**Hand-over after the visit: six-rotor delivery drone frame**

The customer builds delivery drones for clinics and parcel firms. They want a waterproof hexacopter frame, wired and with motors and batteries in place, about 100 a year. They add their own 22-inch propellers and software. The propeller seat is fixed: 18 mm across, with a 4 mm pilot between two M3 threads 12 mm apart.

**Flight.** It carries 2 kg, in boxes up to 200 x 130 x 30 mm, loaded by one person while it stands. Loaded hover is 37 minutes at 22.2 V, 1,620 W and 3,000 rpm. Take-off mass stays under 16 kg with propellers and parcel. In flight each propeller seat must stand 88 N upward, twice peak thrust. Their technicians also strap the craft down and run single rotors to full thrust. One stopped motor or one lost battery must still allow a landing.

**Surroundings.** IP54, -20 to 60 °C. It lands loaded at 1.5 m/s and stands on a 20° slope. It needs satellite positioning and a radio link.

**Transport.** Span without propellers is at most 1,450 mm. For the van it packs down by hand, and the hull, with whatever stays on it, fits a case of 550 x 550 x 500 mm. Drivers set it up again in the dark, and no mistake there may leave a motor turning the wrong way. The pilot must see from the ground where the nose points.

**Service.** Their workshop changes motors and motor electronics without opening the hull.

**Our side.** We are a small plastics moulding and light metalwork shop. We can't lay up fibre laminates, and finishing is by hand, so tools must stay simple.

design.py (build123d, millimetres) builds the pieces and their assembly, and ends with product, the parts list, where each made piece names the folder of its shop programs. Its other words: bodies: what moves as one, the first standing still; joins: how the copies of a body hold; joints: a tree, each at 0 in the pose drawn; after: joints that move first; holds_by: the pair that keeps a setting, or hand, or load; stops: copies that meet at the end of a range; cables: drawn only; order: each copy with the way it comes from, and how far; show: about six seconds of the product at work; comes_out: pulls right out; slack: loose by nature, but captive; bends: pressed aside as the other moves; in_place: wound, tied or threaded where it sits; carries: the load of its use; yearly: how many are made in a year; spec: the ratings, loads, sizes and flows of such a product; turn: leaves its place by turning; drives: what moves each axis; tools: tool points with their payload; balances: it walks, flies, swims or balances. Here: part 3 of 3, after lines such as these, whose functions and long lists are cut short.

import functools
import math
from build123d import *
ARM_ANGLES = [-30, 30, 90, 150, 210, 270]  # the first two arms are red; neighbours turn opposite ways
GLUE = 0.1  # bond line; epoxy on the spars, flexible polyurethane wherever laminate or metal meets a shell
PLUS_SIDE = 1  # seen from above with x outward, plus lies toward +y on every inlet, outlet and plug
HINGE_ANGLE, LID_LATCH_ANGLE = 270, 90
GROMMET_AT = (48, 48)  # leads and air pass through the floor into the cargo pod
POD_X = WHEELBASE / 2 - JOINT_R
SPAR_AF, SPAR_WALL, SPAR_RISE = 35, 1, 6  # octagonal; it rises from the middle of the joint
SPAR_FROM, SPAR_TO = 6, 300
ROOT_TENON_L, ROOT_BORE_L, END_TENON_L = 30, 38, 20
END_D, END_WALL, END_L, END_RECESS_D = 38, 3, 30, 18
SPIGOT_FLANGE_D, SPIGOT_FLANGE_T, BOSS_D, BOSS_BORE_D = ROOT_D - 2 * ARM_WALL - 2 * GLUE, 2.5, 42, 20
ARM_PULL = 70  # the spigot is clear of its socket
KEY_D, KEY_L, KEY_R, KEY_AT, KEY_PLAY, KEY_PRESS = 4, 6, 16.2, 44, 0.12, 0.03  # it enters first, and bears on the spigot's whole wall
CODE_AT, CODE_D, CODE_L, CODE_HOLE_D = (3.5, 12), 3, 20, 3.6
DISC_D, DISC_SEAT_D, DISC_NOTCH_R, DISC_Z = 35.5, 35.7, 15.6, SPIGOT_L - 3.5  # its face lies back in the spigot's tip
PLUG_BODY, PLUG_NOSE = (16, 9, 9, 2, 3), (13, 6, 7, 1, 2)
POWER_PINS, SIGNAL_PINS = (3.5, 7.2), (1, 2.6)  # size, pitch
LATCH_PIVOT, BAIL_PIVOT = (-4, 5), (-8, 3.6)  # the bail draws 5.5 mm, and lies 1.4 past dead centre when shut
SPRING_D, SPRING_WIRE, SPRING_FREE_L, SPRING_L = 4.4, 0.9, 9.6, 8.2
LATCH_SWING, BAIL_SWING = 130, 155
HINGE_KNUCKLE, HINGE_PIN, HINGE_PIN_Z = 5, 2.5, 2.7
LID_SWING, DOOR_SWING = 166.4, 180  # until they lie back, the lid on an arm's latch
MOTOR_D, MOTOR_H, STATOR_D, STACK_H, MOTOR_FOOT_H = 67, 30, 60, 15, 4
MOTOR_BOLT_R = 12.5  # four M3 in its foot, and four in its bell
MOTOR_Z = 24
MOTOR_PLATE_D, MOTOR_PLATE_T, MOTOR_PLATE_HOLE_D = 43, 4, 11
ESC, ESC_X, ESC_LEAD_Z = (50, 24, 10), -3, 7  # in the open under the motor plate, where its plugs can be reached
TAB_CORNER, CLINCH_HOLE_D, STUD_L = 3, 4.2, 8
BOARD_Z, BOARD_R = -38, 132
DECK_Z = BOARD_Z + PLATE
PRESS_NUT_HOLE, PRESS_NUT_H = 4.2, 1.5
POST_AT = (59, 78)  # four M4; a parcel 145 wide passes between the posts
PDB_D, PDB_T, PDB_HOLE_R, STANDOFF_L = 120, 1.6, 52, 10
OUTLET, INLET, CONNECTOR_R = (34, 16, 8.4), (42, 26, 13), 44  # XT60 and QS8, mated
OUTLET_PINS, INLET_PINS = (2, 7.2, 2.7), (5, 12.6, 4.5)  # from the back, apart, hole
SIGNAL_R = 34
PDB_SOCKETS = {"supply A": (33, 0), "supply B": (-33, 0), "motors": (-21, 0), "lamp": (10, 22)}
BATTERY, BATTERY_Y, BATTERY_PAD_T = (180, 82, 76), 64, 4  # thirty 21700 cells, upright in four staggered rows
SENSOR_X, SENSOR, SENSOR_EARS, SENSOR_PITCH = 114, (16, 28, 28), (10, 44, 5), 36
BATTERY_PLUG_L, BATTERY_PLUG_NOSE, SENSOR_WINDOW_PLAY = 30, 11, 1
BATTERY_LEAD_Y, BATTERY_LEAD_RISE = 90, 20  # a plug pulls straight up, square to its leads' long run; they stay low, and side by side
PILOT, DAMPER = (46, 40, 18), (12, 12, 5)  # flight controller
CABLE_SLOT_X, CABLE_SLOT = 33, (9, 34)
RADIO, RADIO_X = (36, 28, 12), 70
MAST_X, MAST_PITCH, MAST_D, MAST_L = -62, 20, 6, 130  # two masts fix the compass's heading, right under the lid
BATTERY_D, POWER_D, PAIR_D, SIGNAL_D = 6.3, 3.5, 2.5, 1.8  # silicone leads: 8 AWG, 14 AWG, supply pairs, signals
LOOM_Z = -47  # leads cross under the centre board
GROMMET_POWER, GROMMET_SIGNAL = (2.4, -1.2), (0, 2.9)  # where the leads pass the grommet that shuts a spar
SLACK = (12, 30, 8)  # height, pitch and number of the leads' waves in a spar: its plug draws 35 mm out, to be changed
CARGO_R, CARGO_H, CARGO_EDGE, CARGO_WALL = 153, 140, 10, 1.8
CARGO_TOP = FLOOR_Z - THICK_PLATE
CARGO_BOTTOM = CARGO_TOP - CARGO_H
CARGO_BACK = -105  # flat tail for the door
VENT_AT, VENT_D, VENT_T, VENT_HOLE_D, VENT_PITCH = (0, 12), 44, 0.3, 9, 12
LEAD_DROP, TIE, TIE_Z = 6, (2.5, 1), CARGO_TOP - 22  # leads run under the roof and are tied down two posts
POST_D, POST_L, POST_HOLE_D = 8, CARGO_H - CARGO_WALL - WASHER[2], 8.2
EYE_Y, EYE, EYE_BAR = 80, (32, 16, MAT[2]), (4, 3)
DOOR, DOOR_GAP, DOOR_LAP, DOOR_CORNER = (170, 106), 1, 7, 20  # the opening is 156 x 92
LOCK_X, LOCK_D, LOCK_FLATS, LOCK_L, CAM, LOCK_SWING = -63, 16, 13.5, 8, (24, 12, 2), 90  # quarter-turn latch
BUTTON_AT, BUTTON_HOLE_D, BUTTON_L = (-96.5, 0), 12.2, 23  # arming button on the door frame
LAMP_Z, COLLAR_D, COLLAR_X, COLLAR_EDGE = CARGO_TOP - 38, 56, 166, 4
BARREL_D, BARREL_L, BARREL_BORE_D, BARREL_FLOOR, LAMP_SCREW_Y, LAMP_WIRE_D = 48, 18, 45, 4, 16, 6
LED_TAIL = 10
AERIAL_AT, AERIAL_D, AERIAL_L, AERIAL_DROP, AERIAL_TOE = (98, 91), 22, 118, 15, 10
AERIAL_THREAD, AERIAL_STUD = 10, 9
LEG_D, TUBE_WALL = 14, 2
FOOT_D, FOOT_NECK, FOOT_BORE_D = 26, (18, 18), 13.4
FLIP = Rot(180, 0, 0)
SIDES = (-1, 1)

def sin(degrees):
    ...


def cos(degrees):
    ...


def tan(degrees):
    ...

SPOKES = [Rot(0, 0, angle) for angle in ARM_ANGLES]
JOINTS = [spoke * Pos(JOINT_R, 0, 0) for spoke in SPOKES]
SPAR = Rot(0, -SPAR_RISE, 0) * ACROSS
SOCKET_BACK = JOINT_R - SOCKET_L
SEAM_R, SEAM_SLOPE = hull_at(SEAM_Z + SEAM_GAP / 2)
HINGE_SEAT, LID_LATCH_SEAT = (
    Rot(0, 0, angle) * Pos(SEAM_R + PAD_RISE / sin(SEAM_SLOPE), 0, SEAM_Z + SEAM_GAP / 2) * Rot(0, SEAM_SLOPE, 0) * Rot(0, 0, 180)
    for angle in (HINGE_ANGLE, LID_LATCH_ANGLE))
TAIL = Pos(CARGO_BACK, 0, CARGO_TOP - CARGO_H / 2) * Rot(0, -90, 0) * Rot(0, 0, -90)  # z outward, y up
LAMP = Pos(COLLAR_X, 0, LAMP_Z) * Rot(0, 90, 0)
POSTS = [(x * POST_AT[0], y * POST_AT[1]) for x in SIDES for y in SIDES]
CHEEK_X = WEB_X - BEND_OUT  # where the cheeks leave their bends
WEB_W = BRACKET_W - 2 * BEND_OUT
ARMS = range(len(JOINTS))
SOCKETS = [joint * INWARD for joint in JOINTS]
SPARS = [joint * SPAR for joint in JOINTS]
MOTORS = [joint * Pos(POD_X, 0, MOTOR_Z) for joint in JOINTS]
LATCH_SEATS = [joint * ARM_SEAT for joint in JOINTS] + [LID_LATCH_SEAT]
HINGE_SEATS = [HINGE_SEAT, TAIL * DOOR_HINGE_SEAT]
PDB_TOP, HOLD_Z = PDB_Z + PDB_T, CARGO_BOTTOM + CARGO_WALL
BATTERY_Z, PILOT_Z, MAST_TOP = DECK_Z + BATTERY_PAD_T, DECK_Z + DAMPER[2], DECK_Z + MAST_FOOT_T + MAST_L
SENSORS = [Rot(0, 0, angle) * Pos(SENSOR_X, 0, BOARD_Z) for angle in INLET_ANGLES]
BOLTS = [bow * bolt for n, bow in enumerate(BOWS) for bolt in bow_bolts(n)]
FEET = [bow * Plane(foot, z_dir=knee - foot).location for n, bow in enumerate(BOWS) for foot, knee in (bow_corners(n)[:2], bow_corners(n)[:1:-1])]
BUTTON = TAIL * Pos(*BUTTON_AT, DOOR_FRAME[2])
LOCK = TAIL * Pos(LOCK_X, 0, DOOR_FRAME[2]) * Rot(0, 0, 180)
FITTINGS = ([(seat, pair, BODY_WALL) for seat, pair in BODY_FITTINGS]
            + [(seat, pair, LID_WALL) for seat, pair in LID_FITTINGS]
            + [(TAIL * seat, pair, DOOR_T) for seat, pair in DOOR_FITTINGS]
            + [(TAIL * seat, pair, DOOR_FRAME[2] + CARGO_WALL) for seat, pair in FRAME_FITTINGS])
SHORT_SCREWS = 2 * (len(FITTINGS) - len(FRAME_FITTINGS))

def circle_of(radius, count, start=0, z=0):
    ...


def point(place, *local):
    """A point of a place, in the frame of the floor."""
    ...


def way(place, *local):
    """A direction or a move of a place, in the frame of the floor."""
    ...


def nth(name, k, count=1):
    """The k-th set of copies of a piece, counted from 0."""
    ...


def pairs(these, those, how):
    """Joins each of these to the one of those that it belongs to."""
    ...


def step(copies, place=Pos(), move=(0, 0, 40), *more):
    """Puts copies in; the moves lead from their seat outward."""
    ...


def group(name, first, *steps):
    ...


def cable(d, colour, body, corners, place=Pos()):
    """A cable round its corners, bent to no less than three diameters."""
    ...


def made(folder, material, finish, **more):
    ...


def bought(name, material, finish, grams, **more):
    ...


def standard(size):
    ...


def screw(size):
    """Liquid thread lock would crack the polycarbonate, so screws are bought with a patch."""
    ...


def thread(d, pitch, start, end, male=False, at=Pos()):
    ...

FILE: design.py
def backings(first, count=1):
    return [f"Backing plate-{n + 1}" for n in range(first, first + count)]


def fitting_screws(first, count=1):
    """The screws of so many backing plates."""
    numbers = range(2 * first + 1, 2 * (first + count) + 1)
    return [f"Fitting screw-{n}" if n <= SHORT_SCREWS else f"Door frame screw-{n - SHORT_SCREWS}" for n in numbers]


def fitting(first, count=1):
    return backings(first, count) + fitting_screws(first, count)


def sprung_bail(n):
    return nth("Toggle latch bail", n) + nth("Bail eye", n, 2) + nth("Bail spring", n, 2)


def latch(n):
    return [copy for name in ("Latch base", "Latch lever", "Safety catch") for copy in nth(name, n)] + sprung_bail(n)


def latches(names, lever, bail):
    return {**dict.fromkeys(names, lever), **{f"{name} bail": bail for name in names}}


def hinge(n):
    return nth("Fixed hinge leaf", n) + nth("Moving hinge leaf", n)


ALUMINIUM, BENT, LAMINATE, STAINLESS = "aluminium 6061-T6", "aluminium 5052-H32", "phenolic laminate", "stainless steel 304"
SPRUNG, SPRING_STEEL = "aluminium 7075-T6", "stainless spring steel 301"
WHITE, RED, GREY, CARBON, BLACK = "#f2f2f2 paint", "#a50d18 paint", "#97999b paint", "#1c1c1e plastic", "black anodised"
MOTOR = "brushless outrunner motor 6015, 260 KV, 22.2 V, 28 A, 38 A peak, 840 W, sensorless, two sealed 696 bearings"
LATCH = (f"over-centre toggle latch 40 x 19 with safety catch, its bail on two compression springs {SPRING_WIRE} x {SPRING_D}, "
         f"free length {SPRING_FREE_L}, 27 N/mm, stainless, 200 N")
HINGE = "flat hinge 40 x 32 x 1.2, stainless"
SEAL = "self-adhesive hollow D-seal 6 x 4, EPDM, 0.06 N a mm when squeezed 1 mm"
DOOR_LATCH = "quarter-turn latch 16 mm with wing knob and detent, IP65, grip adjustable 4 to 10"
SHELLS = nth("Red arm", 0, 2) + nth("White arm", 0, 4)
DISC_NAMES = nth("Nose connector disc", 0, 2) + nth("Connector disc", 0, 4)
BOW_NAMES = ["Leg bow-1", "Lower leg bow-1"]
LID = 6  # its place among the latches
ON_LATCH, ON_HINGE, ON_LID, ON_DOOR, ON_FRAME = 0, 1, 3, 6, 8  # where each run of backing plates starts
LATCH_NAMES = [f"arm latch {k + 1}" for k in ARMS] + ["lid latch"]
LATCH_CARRIERS = [f"arm {k + 1}" for k in ARMS] + ["frame"]
LATCH_SLACK, LATCH_OPEN = (70, 55), (LATCH_SWING, BAIL_SWING)  # lever and bail
POLES = ((PLUS_SIDE, "red"), (-PLUS_SIDE, "black"))
BELOW, ABOVE, UNHOOK = (0, 0, -60), (0, 0, 220), (1.7, 0, 0)


def arm_copies(k):
    once = ["Spigot", "O-ring", "Arm plug", "Spar", "Latch block", "Neck ring", "Spar end", "Sealing grommet",
            "Speed controller", "Motor plate", "Motor base", "Motor stator", "Latch base", "Safety catch"]
    more = {"Press nut": 2, "Plug screw": 2, "Latch screw": 2, "Motor plate screw": 4, "Motor screw": 4, "Controller screw": 2, "Motor bearing": 2}
    return ([SHELLS[k], DISC_NAMES[k]] + [copy for name in once for copy in nth(name, k)]
            + [copy for name, count in more.items() for copy in nth(name, k, count)])


def arm_joins(k):
    n = k + 1
    glued = [("Spigot", SHELLS[k]), ("Spigot", DISC_NAMES[k]), *[(name, f"Spar-{n}") for name in ("Spigot", "Latch block", "Neck ring", "Spar end")]]
    return ([[f"{name}-{n}", other, "glue"] for name, other in glued]
            + pairs(nth("Press nut", k, 2), [DISC_NAMES[k]], "press")
            + pairs(nth("Key pin", k) + nth("Code pin", k), nth("Socket", k), "press")
            + pairs(nth("Sealing grommet", k), nth("Spar end", k), "press")
            + pairs(nth("Clinch nut", k, 2), nth("Socket bracket", k), "press"))


def bracket_steps(k):
    return [group(f"bracket {k + 1}", nth("Socket bracket", k), step(nth("Clinch nut", k, 2), move=(0, 0, -20))),
            step([f"@bracket {k + 1}"], JOINTS[k], (0, 0, STUD_L), (-60, 0, 0), ABOVE)]


def segment_steps(k):
    """Two segments hook behind a bracket's web and swing out into the ring, while its neighbours are still out."""
    return [{**step(nth("Ring segment", (k + min(side, 0)) % len(ARMS)), SPOKES[k], (0, side * 22, 0), (-50, 0, 0), (-20, -side * 60, 0), ABOVE),
             "turn": {"at": point(SPOKES[k], CHEEK_X, side * WEB_W / 2, 0), "axis": [0, 0, side], "angle": 14}} for side in SIDES]


def socket_steps(k):
    n, joint, socket = k + 1, JOINTS[k], SOCKETS[k]
    return [
        group(f"socket {n}", nth("Socket", k), step(nth("Key pin", k), socket, (0, 10, 0)), step(nth("Code pin", k), socket),
              step(nth("Stub seal", k), socket, (0, 0, 70)), step(nth("Arm receptacle", k), socket)),
        step([f"@socket {n}"], joint, (80, 0, 0)), step(nth("Doubler", k), joint, (-80, 0, 0), ABOVE),
        step(nth("Socket screw", k, 4), joint, (-80, 0, 0), ABOVE)]


def arm_steps(k):
    n, joint, socket, spar = k + 1, JOINTS[k], SOCKETS[k], SPARS[k]
    motor = nth("Motor base", k) + nth("Motor stator", k) + nth("Motor bearing", k, 2) + nth("Motor bell", k)
    slide = SPAR_TO + END_L
    return [
        group(f"motor {n}", motor, step(nth("Motor plate", k), move=BELOW), step(nth("Motor screw", k, 4), move=BELOW),
              step(nth("Speed controller", k), move=BELOW), step(nth("Controller screw", k, 2), move=BELOW),
              step(nth("Spindle", k)), step(nth("Spindle screw", k, 4))),
        group(f"spar end {n}", nth("Spar end", k), step(nth("Sealing grommet", k), spar, (0, 0, -40))),
        group(f"disc {n}", [DISC_NAMES[k]], step(nth("Press nut", k, 2), socket, (0, 0, -20))),
        group(f"spar {n}", nth("Spigot", k), step([f"@disc {n}"], socket), step(nth("Arm plug", k), socket), step(nth("Plug screw", k, 2), socket),
              step(nth("O-ring", k), socket, (0, 0, 70)), step(nth("Spar", k), spar), step(nth("Latch block", k), spar, (0, 20, 0)),
              step(nth("Neck ring", k), spar), step([f"@spar end {n}"], spar)),
        group(f"arm {n}", [SHELLS[k]],
              step([f"@spar {n}"], joint, (-SPIGOT_FLANGE_T, 0, 0), (-slide * cos(SPAR_RISE), 0, -slide * sin(SPAR_RISE))),
              step([f"@motor {n}"], move=(0, 0, -70)), step(nth("Motor plate screw", k, 4), move=BELOW)),
        step([f"@arm {n}"], joint, (80, 0, 0)),
        step(nth("Catch", k)), step(nth("Catch screw", k, 2)), step(latch(k), LATCH_SEATS[k], UNHOOK, (0, 0, 30)), step(nth("Latch screw", k, 2))]


def arm_cables(k):
    """From the board's outlet through the bracket to the socket; from the plug through the spar to the controller; on to the motor."""
    arm, outlet_z, behind, rise = f"arm {k + 1}", PDB_TOP + OUTLET[2] / 2, SOCKET_BACK - PLUG_BODY[2], BOARD_R + 6
    esc_z, foot_z = MOTOR_Z - MOTOR_PLATE_T - ESC_LEAD_Z, MOTOR_Z + MOTOR_FOOT_H / 2
    esc_in, esc_out = (POD_X + ESC_X + side * ESC[0] / 2 for side in SIDES)

    def in_arm(plug, grommet, esc_y):
        height, pitch, count = SLACK
        waves = [(SPAR * Pos(plug[0], height * (-1) ** n, SPAR_FROM + pitch * (n + 1))).position for n in range(count)]
        return [(PLUG_BODY[2] - DISC_Z, *plug), (SPAR_FROM, *plug), *waves, (SPAR * Pos(*grommet, SPAR_TO - END_TENON_L)).position,
                (SPAR * Pos(*grommet, SPAR_TO + 12)).position, (esc_in - 12, esc_y, esc_z), (esc_in, esc_y, esc_z)]

    def round_motor(radius, angle):
        return POD_X + radius * cos(angle), radius * sin(angle), foot_z

    cables = []
    for side, colour in POLES:
        y = side * POWER_PINS[1] / 2
        cables += [cable(POWER_D, colour, "frame", [(CONNECTOR_R + OUTLET[0], y, outlet_z), (rise, y, outlet_z), (rise, y, 0), (behind, y, 0)], SPOKES[k]),
                   cable(POWER_D, colour, arm, in_arm((y, 0), (side * GROMMET_POWER[0], GROMMET_POWER[1]), y), JOINTS[k])]
    cables += [cable(SIGNAL_D, "white", "frame", [(SIGNAL_R, 0, PDB_TOP), (SIGNAL_R, 0, LOOM_Z - 4), (rise, 0, LOOM_Z - 4), (rise, 0, 0), (behind, 0, 0)], SPOKES[k]),
               cable(SIGNAL_D, "white", arm, in_arm((0, 0), GROMMET_SIGNAL, 0), JOINTS[k])]
    for n, colour in zip((-1, 0, 1), ("yellow", "blue", "black")):
        cables.append(cable(POWER_D, colour, arm, [(esc_out, 4 * n, esc_z), (esc_out + 13 - n, 4 * n, esc_z), round_motor(40, 42 + 8 * n),
                                                   round_motor(STATOR_D / 2 - 1, 68 + 8 * n)], JOINTS[k]))
    return cables

def body_cables():
    port, pilot_z, plug_z = PILOT[0] / 2 - 0.5, PILOT_Z + PILOT[2] / 2, BOARD_Z + BATTERY_PLUG_L
    sensor, inlet_z, roof_z = SENSOR_X - SENSOR[0] / 2, PDB_TOP + INLET[2] / 2, CARGO_TOP - CARGO_WALL - LEAD_DROP
    slot, (gx, gy), radio, radio_z = CABLE_SLOT_X, GROMMET_AT, RADIO_X - RADIO[0] / 2, DECK_Z + RADIO[2] / 2
    button_y, button_z = BUTTON.position.Y, BUTTON.position.Z
    post, beside = POST_AT[0], POST_AT[1] + (POST_D + PAIR_D) / 2  # along the outside of a post
    cables = []
    for half in (Rot(), Rot(0, 0, 180)):
        for side, colour in POLES:
            y, z = side * INLET_PINS[1] / 2, plug_z + BATTERY_LEAD_RISE + (BATTERY_D + 2 * GLUE) * (side < 0)
            cables += [cable(BATTERY_D, colour, "frame", [(BATTERY[0] / 2, BATTERY_LEAD_Y, z), (SENSOR_X, BATTERY_LEAD_Y, z), (SENSOR_X, y, z),
                                                          (SENSOR_X, y, plug_z)], half),
                       cable(BATTERY_D, colour, "frame", [(sensor, y, inlet_z), (CONNECTOR_R + INLET[0], y, inlet_z)], half)]
        cables += [cable(SIGNAL_D, "grey", "frame", [(sensor, -10, LOOM_Z + 3), (slot, -12, LOOM_Z + 3), (slot, -12, pilot_z), (port, -12, pilot_z)], half),
                   cable(PAIR_D, "red", "frame", [(*PDB_SOCKETS["supply A"], PDB_TOP), (*PDB_SOCKETS["supply A"], LOOM_Z), (slot, 4, pilot_z - 12),
                                                   (slot, 4, pilot_z), (port, 4, pilot_z)], half)]
    motors, lamp, mast = PDB_SOCKETS["motors"], PDB_SOCKETS["lamp"], MAST_X + (MAST_PITCH + MAST_D + PAIR_D) / 2
    return cables + [
        cable(PAIR_D, "white", "frame", [(-port, 4, pilot_z), (-slot, 4, pilot_z), (-slot, 4, LOOM_Z + 4), (*motors, LOOM_Z - 8), (*motors, PDB_TOP)]),
        cable(PAIR_D, "black", "frame", [(-port, 0, pilot_z + 5), (mast, 0, pilot_z + 5), (mast, 0, MAST_TOP)]),
        cable(SIGNAL_D, "grey", "frame", [(port, -4, pilot_z), (slot + 5, -4, pilot_z), (radio - 5, -4, radio_z), (radio, -4, radio_z)]),
        cable(SIGNAL_D, "black", "frame", [(radio, 10, radio_z), (slot + 2, 14, radio_z), (slot + 2, 14, LOOM_Z), (gx + 2, gy, LOOM_Z), (gx + 2, gy, roof_z),
                                           (post + 1.2, POST_AT[1] - 14, roof_z), (post + 9, beside, roof_z), (post + 1.2, beside, TIE_Z + 5),
                                           (post + 1.2, beside, CARGO_BOTTOM + 60), (*AERIAL_AT, CARGO_BOTTOM + 25), (*AERIAL_AT, CARGO_BOTTOM + AERIAL_STUD)]),
        cable(PAIR_D, "red", "frame", [(*lamp, PDB_TOP), (*lamp, LOOM_Z), (gx - 1, gy - 1.8, LOOM_Z), (gx - 1, gy - 1.8, roof_z), (post - 12, beside, roof_z),
                                        (post - 1.1, beside, TIE_Z + 5), (post - 1.1, beside, LAMP_Z), (post + 40, beside + 3, LAMP_Z), (CARGO_R - 18, 0, LAMP_Z),
                                        (COLLAR_X + BARREL_FLOOR - LED_TAIL, 0, LAMP_Z)]),
        cable(PAIR_D, "grey", "frame", [(port, 12, pilot_z), (slot - 2, 12, pilot_z), (slot - 2, 12, LOOM_Z + 3), (gx - 1, gy + 1.8, LOOM_Z + 3),
                                         (gx - 1, gy + 1.8, roof_z), (25 - post, beside, roof_z), (-post, beside, roof_z), (-post, beside, button_z),
                                         (CARGO_BACK + 32, button_y, button_z), (BUTTON.position.X + BUTTON_L, button_y, button_z)])]


product = {
    "name": "Waterproof hexacopter drone frame",
    "yearly": 100,
    "pieces": {
        "Body": made("body", "PA6", WHITE),
        "Lid": made("lid", "PC", WHITE),
        "Red arm": made("arm", "PC", RED),
        "White arm": made("arm", "PC", WHITE),
        "Cargo pod": made("cargo_pod", "PA6", GREY),
        "Socket": made("socket", ALUMINIUM, "aluminium"),
        "Spigot": made("spigot", ALUMINIUM, "aluminium"),
        "Spar end": made("spar_end", ALUMINIUM, BLACK),
        "Latch block": made("latch_block", ALUMINIUM, "aluminium"),
        "Socket bracket": made("socket_bracket", BENT, "aluminium"),
        "Ring segment": made("ring_segment", BENT, "aluminium"),
        "Doubler": made("doubler", ALUMINIUM, "aluminium"),
        "Floor plate": made("floor_plate", ALUMINIUM, "aluminium"),
        "Spindle": made("spindle", ALUMINIUM, "aluminium"),
        "Post": made("post", ALUMINIUM, "aluminium"),
        "Mast": made("mast", ALUMINIUM, "aluminium"),
        "Lamp barrel": made("lamp_barrel", ALUMINIUM, BLACK),
        "Lamp dome": made("lamp_dome", "PA12", "#cfcda0 plastic"),
        "Leg bow": made("leg_bow", SPRUNG, BLACK),
        "Lower leg bow": made("lower_leg_bow", SPRUNG, BLACK),
        "Leg fork": made("leg_fork", ALUMINIUM, BLACK),
        "Motor plate": made("motor_plate", ALUMINIUM, BLACK),
        "Door": made("door", ALUMINIUM, BLACK),
        "Mast foot": made("mast_foot", ALUMINIUM, "aluminium"),
        "Backing plate": made("backing_plate", ALUMINIUM, "aluminium"),
        **{name: made(name.lower().replace(" ", "_"), LAMINATE, CARBON)
           for name in ("Nose connector disc", "Connector disc", "Centre board", "Payload board", "Lid ring", "Door frame")},
        **{name: made(name.lower().replace(" ", "_"), "foam", "black rubber") for name in ("Stub seal", "Neck ring", "Pod gasket", "Battery pad", "Cargo mat")},
        "Distribution board": made("distribution_board", "FR4", "green plastic"),
        "Spar": bought(f"carbon-fibre tube, octagonal, {SPAR_AF} across flats x {SPAR_WALL}, cut to {SPAR_TO - SPAR_FROM}", "carbon fibre", CARBON, 51),
        "Motor base": bought(MOTOR, ALUMINIUM, BLACK, 37, threads=[thread(3, 0.5, 0, MOTOR_FOOT_H, at=at) for at in circle_of(MOTOR_BOLT_R, 4, 45)]),
        "Motor stator": bought(MOTOR, "copper", "copper", 140),
        "Motor bearing": bought(MOTOR, "bearing steel 100Cr6", "steel", 4),
        "Motor bell": bought(MOTOR, ALUMINIUM, BLACK, 95, threads=[thread(3, 0.5, MOTOR_H, MOTOR_H - 4, at=at) for at in circle_of(MOTOR_BOLT_R, 4, 45)]),
        "Speed controller": bought("brushless speed controller (ESC) 40 A, 26 V, potted, with fixing ears, stops on signal loss", ALUMINIUM, BLACK, 38),
        "Arm plug": bought("blind-mate panel plug, polarised, two fixing holes, 2 power poles 40 A and 2 signal poles, sprung contacts", "PA6", "yellow plastic", 5),
        "Arm receptacle": bought("blind-mate floating socket, polarised, 2 power poles 40 A and 2 signal poles", "PA6", "yellow plastic", 5),
        "Outlet connector": bought("XT60PW board connector with its cable plug, 60 A", "PA6", "yellow plastic", 9),
        "Arm fuse": bought("blade fuse 40 A, 32 V, in a soldered board holder for 40 A", "PA6", "#e07b22 plastic", 4),
        "Inlet connector": bought("QS8 board connector with its cable plug, 150 A", "PA6", "black plastic", 36),
        "Power module": bought("current and voltage sensor 200 A with QS8 socket and 150 A fuse, two M3 inserts", "PA6", "black plastic", 42,
                               threads=[thread(3, 0.5, 0, -SENSOR_EARS[2], at=at) for at in circle_of(SENSOR_PITCH / 2, 2, 90)]),
        "Battery plug": bought("QS8-S anti-spark plug, 150 A", "PA6", "black plastic", 20),
        "Battery": bought("lithium-ion battery pack 6S5P of tabless 21700 power cells, 22.2 V 25 Ah, 150 A, 12 milliohm at most, cells to 80 C, "
                          "with protection board and thermistor", "PVC", "#2b3f73 plastic", 2150),
        "Battery strap": bought("hook-and-loop battery strap 20 x 380", "fabric", "black fabric", 6, flexible=True),
        "Cargo strap": bought("hook-and-loop strap 20 x 700", "fabric", "black fabric", 10, flexible=True),
        "Strap eye": bought("bond-on eye for a 20 mm strap, nylon, 200 N", "PA6", "black plastic", 1.6),
        "Lid gasket": bought(f"{SEAL}, 930 long", "rubber EPDM", "black rubber", 12),
        "Door gasket": bought(f"{SEAL}, 490 long", "rubber EPDM", "black rubber", 6),
        "Flight controller": bought("flight controller 5 V 2.5 W, with gyroscopes, accelerometers and barometer", "ABS", "dark grey plastic", 35),
        "Damper": bought("self-adhesive silicone gel pad 12 x 12 x 5", "silicone", "blue rubber", 0.8),
        "Radio": bought("control and telemetry radio module 5 V 1 W", "ABS", "black plastic", 16),
        "Satellite receiver": bought("GNSS receiver with compass, 5 V 0.3 W, two fixing holes", "ABS", "black plastic", 28),
        "Aerial": bought("right-angle bulkhead aerial 900 MHz, sealed, M10 x 1 stud", "ABS", "#9a9c9e plastic", 45,
                         threads=[thread(AERIAL_THREAD, 1, 0, AERIAL_STUD, True)]),
        "Aerial nut": bought("panel nut M10 x 1", "brass C360", "nickel", 3, threads=[thread(AERIAL_THREAD, 1, 0, 4)]),
        "Arming button": bought("sealed push button switch 12 mm, IP67, 24 V 2 A", STAINLESS, "stainless steel", 8, threads=[thread(12, 0.75, 0, -12, True)]),
        "Button nut": bought("panel nut M12 x 0.75", "brass C360", "nickel", 1.2, threads=[thread(12, 0.75, 0, 2.5)]),
        "LED module": bought("LED light module 5 V 1 W on an aluminium star", ALUMINIUM, "white plastic", 3),
        "Vent": bought(f"self-adhesive vent membrane {VENT_D} across, hydrophobic polyester mesh, IP64, 2.3 L/min a cm2 at 1 mbar", "PET", "black plastic", 0.4),
        "Latch base": bought(LATCH, STAINLESS, "stainless steel", 3.2),
        "Latch lever": bought(LATCH, STAINLESS, "stainless steel", 2.3),
        "Toggle latch bail": bought(LATCH, SPRING_STEEL, "stainless steel", 1.6),
        "Bail eye": bought(LATCH, STAINLESS, "stainless steel", 0.35),
        "Bail spring": bought(LATCH, SPRING_STEEL, "stainless steel", 0.4),
        "Safety catch": bought(LATCH, SPRING_STEEL, "stainless steel", 0.13, flexible=True),
        "Catch": bought("catch plate for toggle latch 40, 15 wide, holes before the hook, stainless, 250 N", STAINLESS, "stainless steel", 3.5),
        "Lid catch": bought("catch plate for toggle latch 40, 15 wide, stainless, 250 N", STAINLESS, "stainless steel", 2.3),
        "Fixed hinge leaf": bought(HINGE, STAINLESS, "stainless steel", 8.6),
        "Moving hinge leaf": bought(HINGE, STAINLESS, "stainless steel", 6.4),
        "Door latch barrel": bought(DOOR_LATCH, "PA6-GF30", "black plastic", 2.1, threads=[thread(LOCK_D, 1, 0, -LOCK_L, True)]),
        "Door latch nut": bought(DOOR_LATCH, "PA6-GF30", "black plastic", 0.4, threads=[thread(LOCK_D, 1, 0, 2.5)]),
        "Door latch knob": bought(DOOR_LATCH, "PA6-GF30", "black plastic", 3.3),
        "Door latch cam": bought(DOOR_LATCH, STAINLESS, "stainless steel", 5.7),
        "Cable tie": bought("cable tie 2.5 x 100, nylon, 80 N", "PA6", "black plastic", 0.3, flexible=True),
        "Grommet": bought("rubber grommet for a 12 mm hole, 12 x 8, 2 mm panel", "rubber EPDM", "black rubber", 0.95, flexible=True),
        "Sealing grommet": bought("blind grommet for a 12 mm hole, 2 mm panel, pierced for three leads, IP67", "rubber EPDM", "black rubber", 1, flexible=True),
        "Foot": bought(f"push-on rubber ball foot {FOOT_D} for {LEG_D} mm tube", "rubber EPDM", "grey rubber", 9.6),
        "Press nut": bought("knurled broaching nut M3 for laminate, stainless", STAINLESS, "stainless steel", 0.3, threads=[thread(3, 0.5, PRESS_NUT_H, -PRESS_NUT_H)]),
        "Leg washer": bought("large washer ISO7093 M4, 12 x 1, stainless", STAINLESS, "stainless steel", 0.8),
        "O-ring": {"bought": "ORING 35.5x1.5", "material": "rubber NBR"},
        "Key pin": standard(f"ISO2338 {KEY_D}x{KEY_L}"),
        "Code pin": standard(f"ISO2338 {CODE_D}x{CODE_L}"),
        "Clinch nut": standard("CLINCH M3"),
        "Stud": standard(f"STUD M3x{STUD_L}"),
        "Standoff": standard(f"STANDOFF M3x{STANDOFF_L}"),
        "Bracket nut": standard("ISO10511 M3"),
        "Leg nut": standard("ISO10511 M4"),
        "Leg bolt": standard("ISO7380 M4x25"),
        "Fitting screw": screw("ISO7380 M2.5x6"),
        "Catch screw": screw("ISO7380 M2.5x6"),
        "Latch screw": screw("ISO7380 M2.5x8"),
        "Door frame screw": screw("ISO7380 M2.5x12"),
        "Board screw": screw("ISO7380 M3x6"),
        "Plug screw": screw("ISO7380 M3x6"),
        "Spindle screw": screw("ISO7380 M3x6"),
        "Controller screw": screw("ISO7380 M3x6"),
        "Centre board screw": screw("ISO7380 M3x6"),
        "Power module screw": screw("ISO7380 M3x8"),
        "Lamp screw": screw("ISO7380 M3x6"),
        "Motor plate screw": screw("ISO7380 M3x10"),
        "Receiver screw": screw("ISO7380 M3x10"),
        "Mast screw": screw("ISO7380 M3x12"),
        "Socket screw": screw("ISO7380 M4x12"),
        "Post screw": screw("ISO7380 M4x16"),
        "Leg screw": screw("ISO7380 M4x16"),
        "Motor screw": screw("ISO10642 M3x8"),
    },
    "bodies": {
        "frame": ["Body-1"],
        **{f"arm {k + 1}": arm_copies(k) for k in ARMS},
        **{f"rotor {k + 1}": nth("Motor bell", k) + nth("Spindle", k) + nth("Spindle screw", k, 4) for k in ARMS},
        **{f"{name} lever": nth("Latch lever", n) for n, name in enumerate(LATCH_NAMES)},
        # A bail slides in its eyes by tenths of a millimetre, and moves as one with them
        **{f"{name} bail": sprung_bail(n) for n, name in enumerate(LATCH_NAMES)},
        "lid": ["Lid-1", "Lid ring-1", "Moving hinge leaf-1", "Lid catch-1"] + fitting(ON_LID, 3),
        "door": ["Door-1", "Moving hinge leaf-2", "Door latch barrel-1", "Door latch nut-1", "Vent-1"] + fitting(ON_DOOR, 2),
        "door knob": ["Door latch knob-1", "Door latch cam-1"],
    },
    "joins": [
        *[join for k in ARMS for join in arm_joins(k)],
        *pairs(backings(0, ON_LID), ["Body-1"], "glue"),
        *pairs(backings(ON_LID, 7), ["Lid-1"] * 3 + ["Door-1"] * 2 + ["Cargo pod-1"] * 2, "glue"),
        *pairs(nth("Stud", 0, 12) + nth("Standoff", 0, 4), ["Floor plate-1"], "press"),
        *pairs(nth("Safety catch", 0, 7), nth("Latch base", 0, 7), "weld"),  # spot-welded by the latch's maker
        # Only the board's half of each connector is soldered; its cable plug pulls out, and is drawn as one with it
        *pairs(nth("Outlet connector", 0, 6) + nth("Inlet connector", 0, 2), ["Distribution board-1"], "solder"),
        *pairs(nth("Arm fuse", 0, 6), ["Distribution board-1"], "solder"),
        *pairs(["Floor plate-1", "Lid gasket-1"], ["Body-1"], "glue"),
        *pairs(["Lid ring-1", "Vent-1"], ["Lid-1", "Door-1"], "glue"),
        *pairs(["Payload board-1", "Door frame-1", "Door gasket-1", "Cargo mat-1"] + nth("Strap eye", 0, 2), ["Cargo pod-1"], "glue"),
        *pairs(["Pod gasket-1"], ["Payload board-1"], "glue"),
        *pairs(nth("Cable tie", 0, 2), nth("Post", 0, 4)[1::2], "tie"),
        # Dampers, pads and radio hold by double-sided tape that peels off
        *pairs(nth("Damper", 0, 4) + nth("Battery pad", 0, 2) + ["Radio-1"], ["Centre board-1"], "glue"),
        *pairs(nth("Damper", 0, 4), ["Flight controller-1"], "glue"),
        # The straps close by hook and loop, and the plugs hold by their sprung contacts; both open by hand
        *pairs(nth("Battery strap", 0, 4), nth("Battery", 0, 2), "tie"),
        *pairs(nth("Battery strap", 0, 4), ["Centre board-1"], "tie"),
        *pairs(nth("Strap eye", 0, 2), ["Cargo strap-1"], "tie"),
        *pairs(nth("Battery plug", 0, 2), nth("Power module", 0, 2), "press"),
        *pairs(["LED module-1", "Lamp dome-1"], ["Lamp barrel-1"], "glue"),
        *pairs(nth("Foot", 0, 4), BOW_NAMES, "press"),
        # What is screwed through the skin of a dry room lies in soft sealant, not glue
        *pairs(nth("Latch base", LID) + ["Fixed hinge leaf-1"], ["Body-1"], "glue"),
        *pairs(["Lid catch-1", "Moving hinge leaf-1"], ["Lid-1"], "glue"),
        *pairs(hinge(1), ["Door frame-1", "Door-1"], "glue"),
        *pairs(nth("Leg washer", 0, 4) + ["Lamp barrel-1"], ["Cargo pod-1"], "glue"),
    ],
    "joints": [
        *[{"name": f"arm {k + 1} joint", "type": "slide", "on": "frame", "moves": f"arm {k + 1}", "at": point(JOINTS[k]), "axis": way(JOINTS[k], 1, 0, 0),
           "range": [0, ARM_PULL], "comes_out": True, "after": latches([LATCH_NAMES[k]], *LATCH_OPEN),
           "holds_by": nth("Toggle latch bail", k) + nth("Catch", k)} for k in ARMS],
        *[{"name": f"rotor {k + 1}", "type": "hinge", "on": f"arm {k + 1}", "moves": f"rotor {k + 1}", "at": point(MOTORS[k]), "axis": [0, 0, 1]} for k in ARMS],
        # The bail's pull keeps each lever shut, and the safety catch does if the bail goes slack
        *[{"name": name, "type": "hinge", "on": carrier, "moves": f"{name} lever", "at": point(seat, LATCH_PIVOT[0], 0, LATCH_PIVOT[1]),
           "axis": way(seat, 0, 1, 0), "range": [0, LATCH_SWING], "holds_by": nth("Latch lever", n) + nth("Safety catch", n)}
          for n, (name, carrier, seat) in enumerate(zip(LATCH_NAMES, LATCH_CARRIERS, LATCH_SEATS))],
        *[{"name": f"{name} bail", "type": "hinge", "on": f"{name} lever", "moves": f"{name} bail", "at": point(seat, BAIL_PIVOT[0], 0, BAIL_PIVOT[1]),
           "axis": way(seat, 0, -1, 0), "slack": True} for name, seat in zip(LATCH_NAMES, LATCH_SEATS)],
        {"name": "lid", "type": "hinge", "on": "frame", "moves": "lid", "at": point(HINGE_SEAT, 0, 0, HINGE_PIN_Z), "axis": way(HINGE_SEAT, 0, -1, 0),
         "range": [0, LID_SWING], "after": latches(["lid latch"], *LATCH_OPEN), "holds_by": nth("Toggle latch bail", LID) + ["Lid catch-1"]},
        {"name": "door", "type": "hinge", "on": "frame", "moves": "door", "at": point(HINGE_SEATS[1], 0, 0, HINGE_PIN_Z), "axis": way(HINGE_SEATS[1], 0, -1, 0),
         "range": [0, DOOR_SWING], "after": {"door latch": LOCK_SWING}, "holds_by": ["Door latch cam-1", "Cargo pod-1"]},
        {"name": "door latch", "type": "hinge", "on": "door", "moves": "door knob", "at": point(LOCK), "axis": way(LOCK, 0, 0, 1),
         "range": [0, LOCK_SWING], "holds_by": ["Door latch knob-1", "Door latch barrel-1"]},
    ],
    "stops": [{"joint": f"arm {k + 1} joint", "at": 0, "between": nth("Spigot", k) + nth("Socket", k)} for k in ARMS]
             + [{"joint": "lid", "at": LID_SWING, "between": ["Lid-1"] + nth("Latch base", ARM_ANGLES.index(HINGE_ANGLE))}],
    "bends": [nth("Safety catch", n) + nth("Latch lever", n) for n in range(len(LATCH_NAMES))],
    # 0.0367 N m an amp. Loaded, with 22 in propellers, the craft weighs 13.9 kg: a rotor hovers at 23 N and 0.69 N m, two thirds of its
    #   rating; it gives 34 N and 1.0 N m for good with one rotor out, and 44 N at its peak.
    "drives": [{"joint": f"rotor {k + 1}", "by": nth("Motor stator", k) + nth("Motor bell", k), "rated": 1.02, "peak": 1.35, "speed": 25200} for k in ARMS],
    "tools": [{"on": "Cargo pod-1", "at": point(Pos(), 0, 0, HOLD_Z), "payload_kg": 2}],
    "carries": [{"on": ["Cargo pod-1"], "newtons": 20}],
    "balances": True,
    # Rail 22.2 V, 73 A in loaded hover, 228 A at the motors' peak: two 6S packs, 114 A each, through a 150 A anti-spark plug, a 200 A sensor
    #   with a 150 A fuse and two 8 AWG leads to a 150 A inlet of the distribution board. One pack alone holds a hover to land. Pulling the plugs isolates everything.
    # The hull is sealed and not cooled. In hover the packs shed 32 W and the electronics 8: a whole flight warms them by 16 K, from 60 to 76 C.
    # Rotors 1 to 6: 40 A blade fuse on the board, XT60 outlet, two 14 AWG leads and a signal pair to the socket's receptacle; from the arm's plug to its
    #   40 A speed controller; three phases to the motor. No brake, no encoder: the controller reads the winding voltage.
    # Rails 5 V A and B, 2 A each: two regulators on the board, each with a lead to the flight controller; A also feeds the lamp.
    # Flight controller: six motor signals by one ribbon to the board, two sensor leads, satellite receiver, radio (coaxial
    #   lead to the aerial) and the arming button, which cuts all six motor signals, as does the stop switch on the remote.
    # Signal leads end in keyed plugs, and each speed controller's leads in bullet plugs; these and the ties on the brackets aren't drawn
    "cables": [one for k in ARMS for one in arm_cables(k)] + body_cables(),
    "order": [
        {"put": ["Body-1"]},
        group("floor", ["Floor plate-1"], step(nth("Stud", 0, 12), move=BELOW), step(nth("Standoff", 0, 4), move=BELOW)),
        step(["@floor"], move=ABOVE),
        *[step(backings(n), FITTINGS[n][0], (0, 0, -70), (170 * sin(SEAM_SLOPE), 0, 170 * cos(SEAM_SLOPE))) for n in range(ON_LID)],
        *[one for k in ARMS[::2] for one in bracket_steps(k) + segment_steps(k)],
        *[one for k in ARMS[1::2] for one in bracket_steps(k)],
        *[one for k in ARMS for one in socket_steps(k)], step(nth("Bracket nut", 0, 12), move=ABOVE),
        step(["Grommet-1"], move=BELOW),
        group("lamp", ["Lamp barrel-1"], step(["LED module-1"], LAMP), step(["Lamp dome-1"], LAMP)),
        group("door", ["Door-1"], step(backings(ON_DOOR, 2), TAIL, (0, 0, -20)), step(["Door latch barrel-1", "Door latch knob-1"], TAIL),
              step(["Door latch nut-1"], TAIL, (0, 0, -20)), step(["Door latch cam-1"], TAIL, (0, 0, -20)),
              step(["Vent-1"], TAIL, (0, 0, -20))),
        group("cargo pod", ["Cargo pod-1"], step(["@lamp"], LAMP), step(nth("Lamp screw", 0, 2), Pos(), (-COLLAR_X, 0, 0), (0, 0, 60)),
              step(["Aerial-1"], move=BELOW), step(["Aerial nut-1"], Pos(), (0, 0, 20), (-AERIAL_AT[0], -AERIAL_AT[1], 0), ABOVE),
              step(["Door frame-1"], TAIL), step(["Arming button-1"], TAIL),
              step(["Button nut-1"], TAIL, (0, 0, -30), (-BUTTON_AT[0], 0, 0), (0, 0, 60)),
              step(backings(ON_FRAME, 2), TAIL, (0, 0, -30), (-DOOR[0] / 2, 0, 0), (0, 0, 60)),
              step(["Cargo mat-1"], Pos(), (0, 0, 60), (-240, 0, 0)),
              *[step(nth("Strap eye", n), Pos(), (0, 0, 20), (0, side * EYE_Y, 0), ABOVE) for n, side in enumerate(SIDES)],
              {"put": ["Cargo strap-1"], "in_place": "threaded"},
              *[step(nth("Leg washer", n), Pos(), (0, 0, 20), (-x, -y, 0), ABOVE) for n, (x, y) in enumerate(POSTS)],
              step(nth("Post", 0, 4), move=ABOVE), step(nth("Leg fork", 0, 4), move=BELOW), step(nth("Leg screw", 0, 4), move=BELOW),
              {"put": nth("Cable tie", 0, 2), "in_place": "tied"}, step(["Payload board-1"]), step(["Pod gasket-1"]),
              *[step([name], move=BELOW) for name in BOW_NAMES], *[step(nth("Foot", n), foot, (0, 0, -40)) for n, foot in enumerate(FEET)],
              *[step(nth("Leg bolt", n), bolt) for n, bolt in enumerate(BOLTS)], *[step(nth("Leg nut", n), bolt * FLIP) for n, bolt in enumerate(BOLTS)],
              step(["Door gasket-1"], TAIL),
              {**step(["@door"], TAIL, (10, 0, 10 * tan(3)), (0, 0, 40)),  # its cam is hooked behind the wall
               "turn": {"at": point(TAIL, DOOR_LAP - DOOR[0] / 2, 0, -CARGO_WALL), "axis": way(TAIL, 0, -1, 0), "angle": 3}},
              step(hinge(1), TAIL), step(fitting_screws(ON_DOOR, 4), TAIL)),
        step(["@cargo pod"], move=BELOW), step(nth("Post screw", 0, 4), move=ABOVE),
        group("distribution", ["Distribution board-1"], step(nth("Arm fuse", 0, 6) + nth("Outlet connector", 0, 6) + nth("Inlet connector", 0, 2))),
        step(["@distribution"], move=ABOVE), step(nth("Board screw", 0, 4), move=ABOVE),
        *[step(nth("Power module", n), sensor, (BATTERY_PLUG_NOSE, 0, 0), ABOVE) for n, sensor in enumerate(SENSORS)],
        group("deck", ["Centre board-1"], step(["Mast foot-1"], move=BELOW), step(["Mast foot-2"]),
              step(nth("Mast", 0, 2)), step(nth("Mast screw", 0, 2), move=BELOW), step(nth("Damper", 0, 4) + nth("Battery pad", 0, 2) + ["Radio-1"]),
              step(["Flight controller-1"]), step(["Satellite receiver-1"]), step(nth("Receiver screw", 0, 2))),
        step(["@deck"], move=ABOVE), step(nth("Centre board screw", 0, 12), move=ABOVE),
        step(nth("Power module screw", 0, 4), move=ABOVE), step(nth("Battery", 0, 2), move=ABOVE),
        # The straps are threaded through the board before it goes in, and only closed here
        {"put": nth("Battery strap", 0, 4), "in_place": "threaded"},
        step(nth("Battery plug", 0, 2), move=ABOVE), step(["Lid gasket-1"]),
        group("lid", ["Lid-1"], *[step(backings(n), FITTINGS[n][0], (0, 0, -50)) for n in range(ON_LID, ON_DOOR)],
              step(["Lid ring-1"], move=BELOW), step(["Lid catch-1"], LID_LATCH_SEAT), step(fitting_screws(ON_LID), LID_LATCH_SEAT)),
        step(["@lid"], move=(0, 0, 80)), step(hinge(0), HINGE_SEAT), step(fitting_screws(ON_HINGE, 2) + fitting_screws(ON_LID + 1, 2), HINGE_SEAT),
        step(latch(LID), LID_LATCH_SEAT, UNHOOK, (0, 0, 30)), step(fitting_screws(ON_LATCH), LID_LATCH_SEAT),
        *[one for k in ARMS for one in arm_steps(k)],
    ],
    "show": [
        {"move": latches(LATCH_NAMES, *LATCH_SLACK), "seconds": 0.25},
        {"move": {**latches(LATCH_NAMES, *LATCH_OPEN), "door latch": LOCK_SWING}, "seconds": 0.25},
        {"move": {f"arm {k + 1} joint": ARM_PULL for k in ARMS}, "seconds": 0.5},
        {"move": {f"arm {k + 1} joint": 0 for k in ARMS}, "seconds": 0.5},
        {"move": latches(LATCH_NAMES[:LID], *LATCH_SLACK), "seconds": 0.2},
        {"move": latches(LATCH_NAMES[:LID], 0, 0), "seconds": 0.2},
        {"move": {"lid": LID_SWING, "door": DOOR_SWING}, "seconds": 0.9},
        {"move": {"lid": 0, "door": 0}, "seconds": 0.9},
        {"move": {**latches(["lid latch"], *LATCH_SLACK), "door latch": 0}, "seconds": 0.2},
        {"move": latches(["lid latch"], 0, 0), "seconds": 0.2},
        {"move": {f"rotor {k + 1}": 2160 * (-1) ** k for k in ARMS}, "light": True, "seconds": 2.2, "steady": True},
    ],
    "spec": {
        "grams": 9900,  # estimate: frame 2.3 kg, drives 1.9, batteries 4.3, electronics 0.4, cargo pod with lamp, aerial and undercarriage 1.0
        "volts": 22.2, "watts": 1620, "ip": 54, "run_hours": 0.62, "celsius": [-20, 60], "rpm": 3000,  # power, time and speed in loaded hover
        "loads": [{"on": "Spindle-1", "newtons": 88, "way": [0, 0, 1]}],  # twice a rotor's peak thrust
    },
}
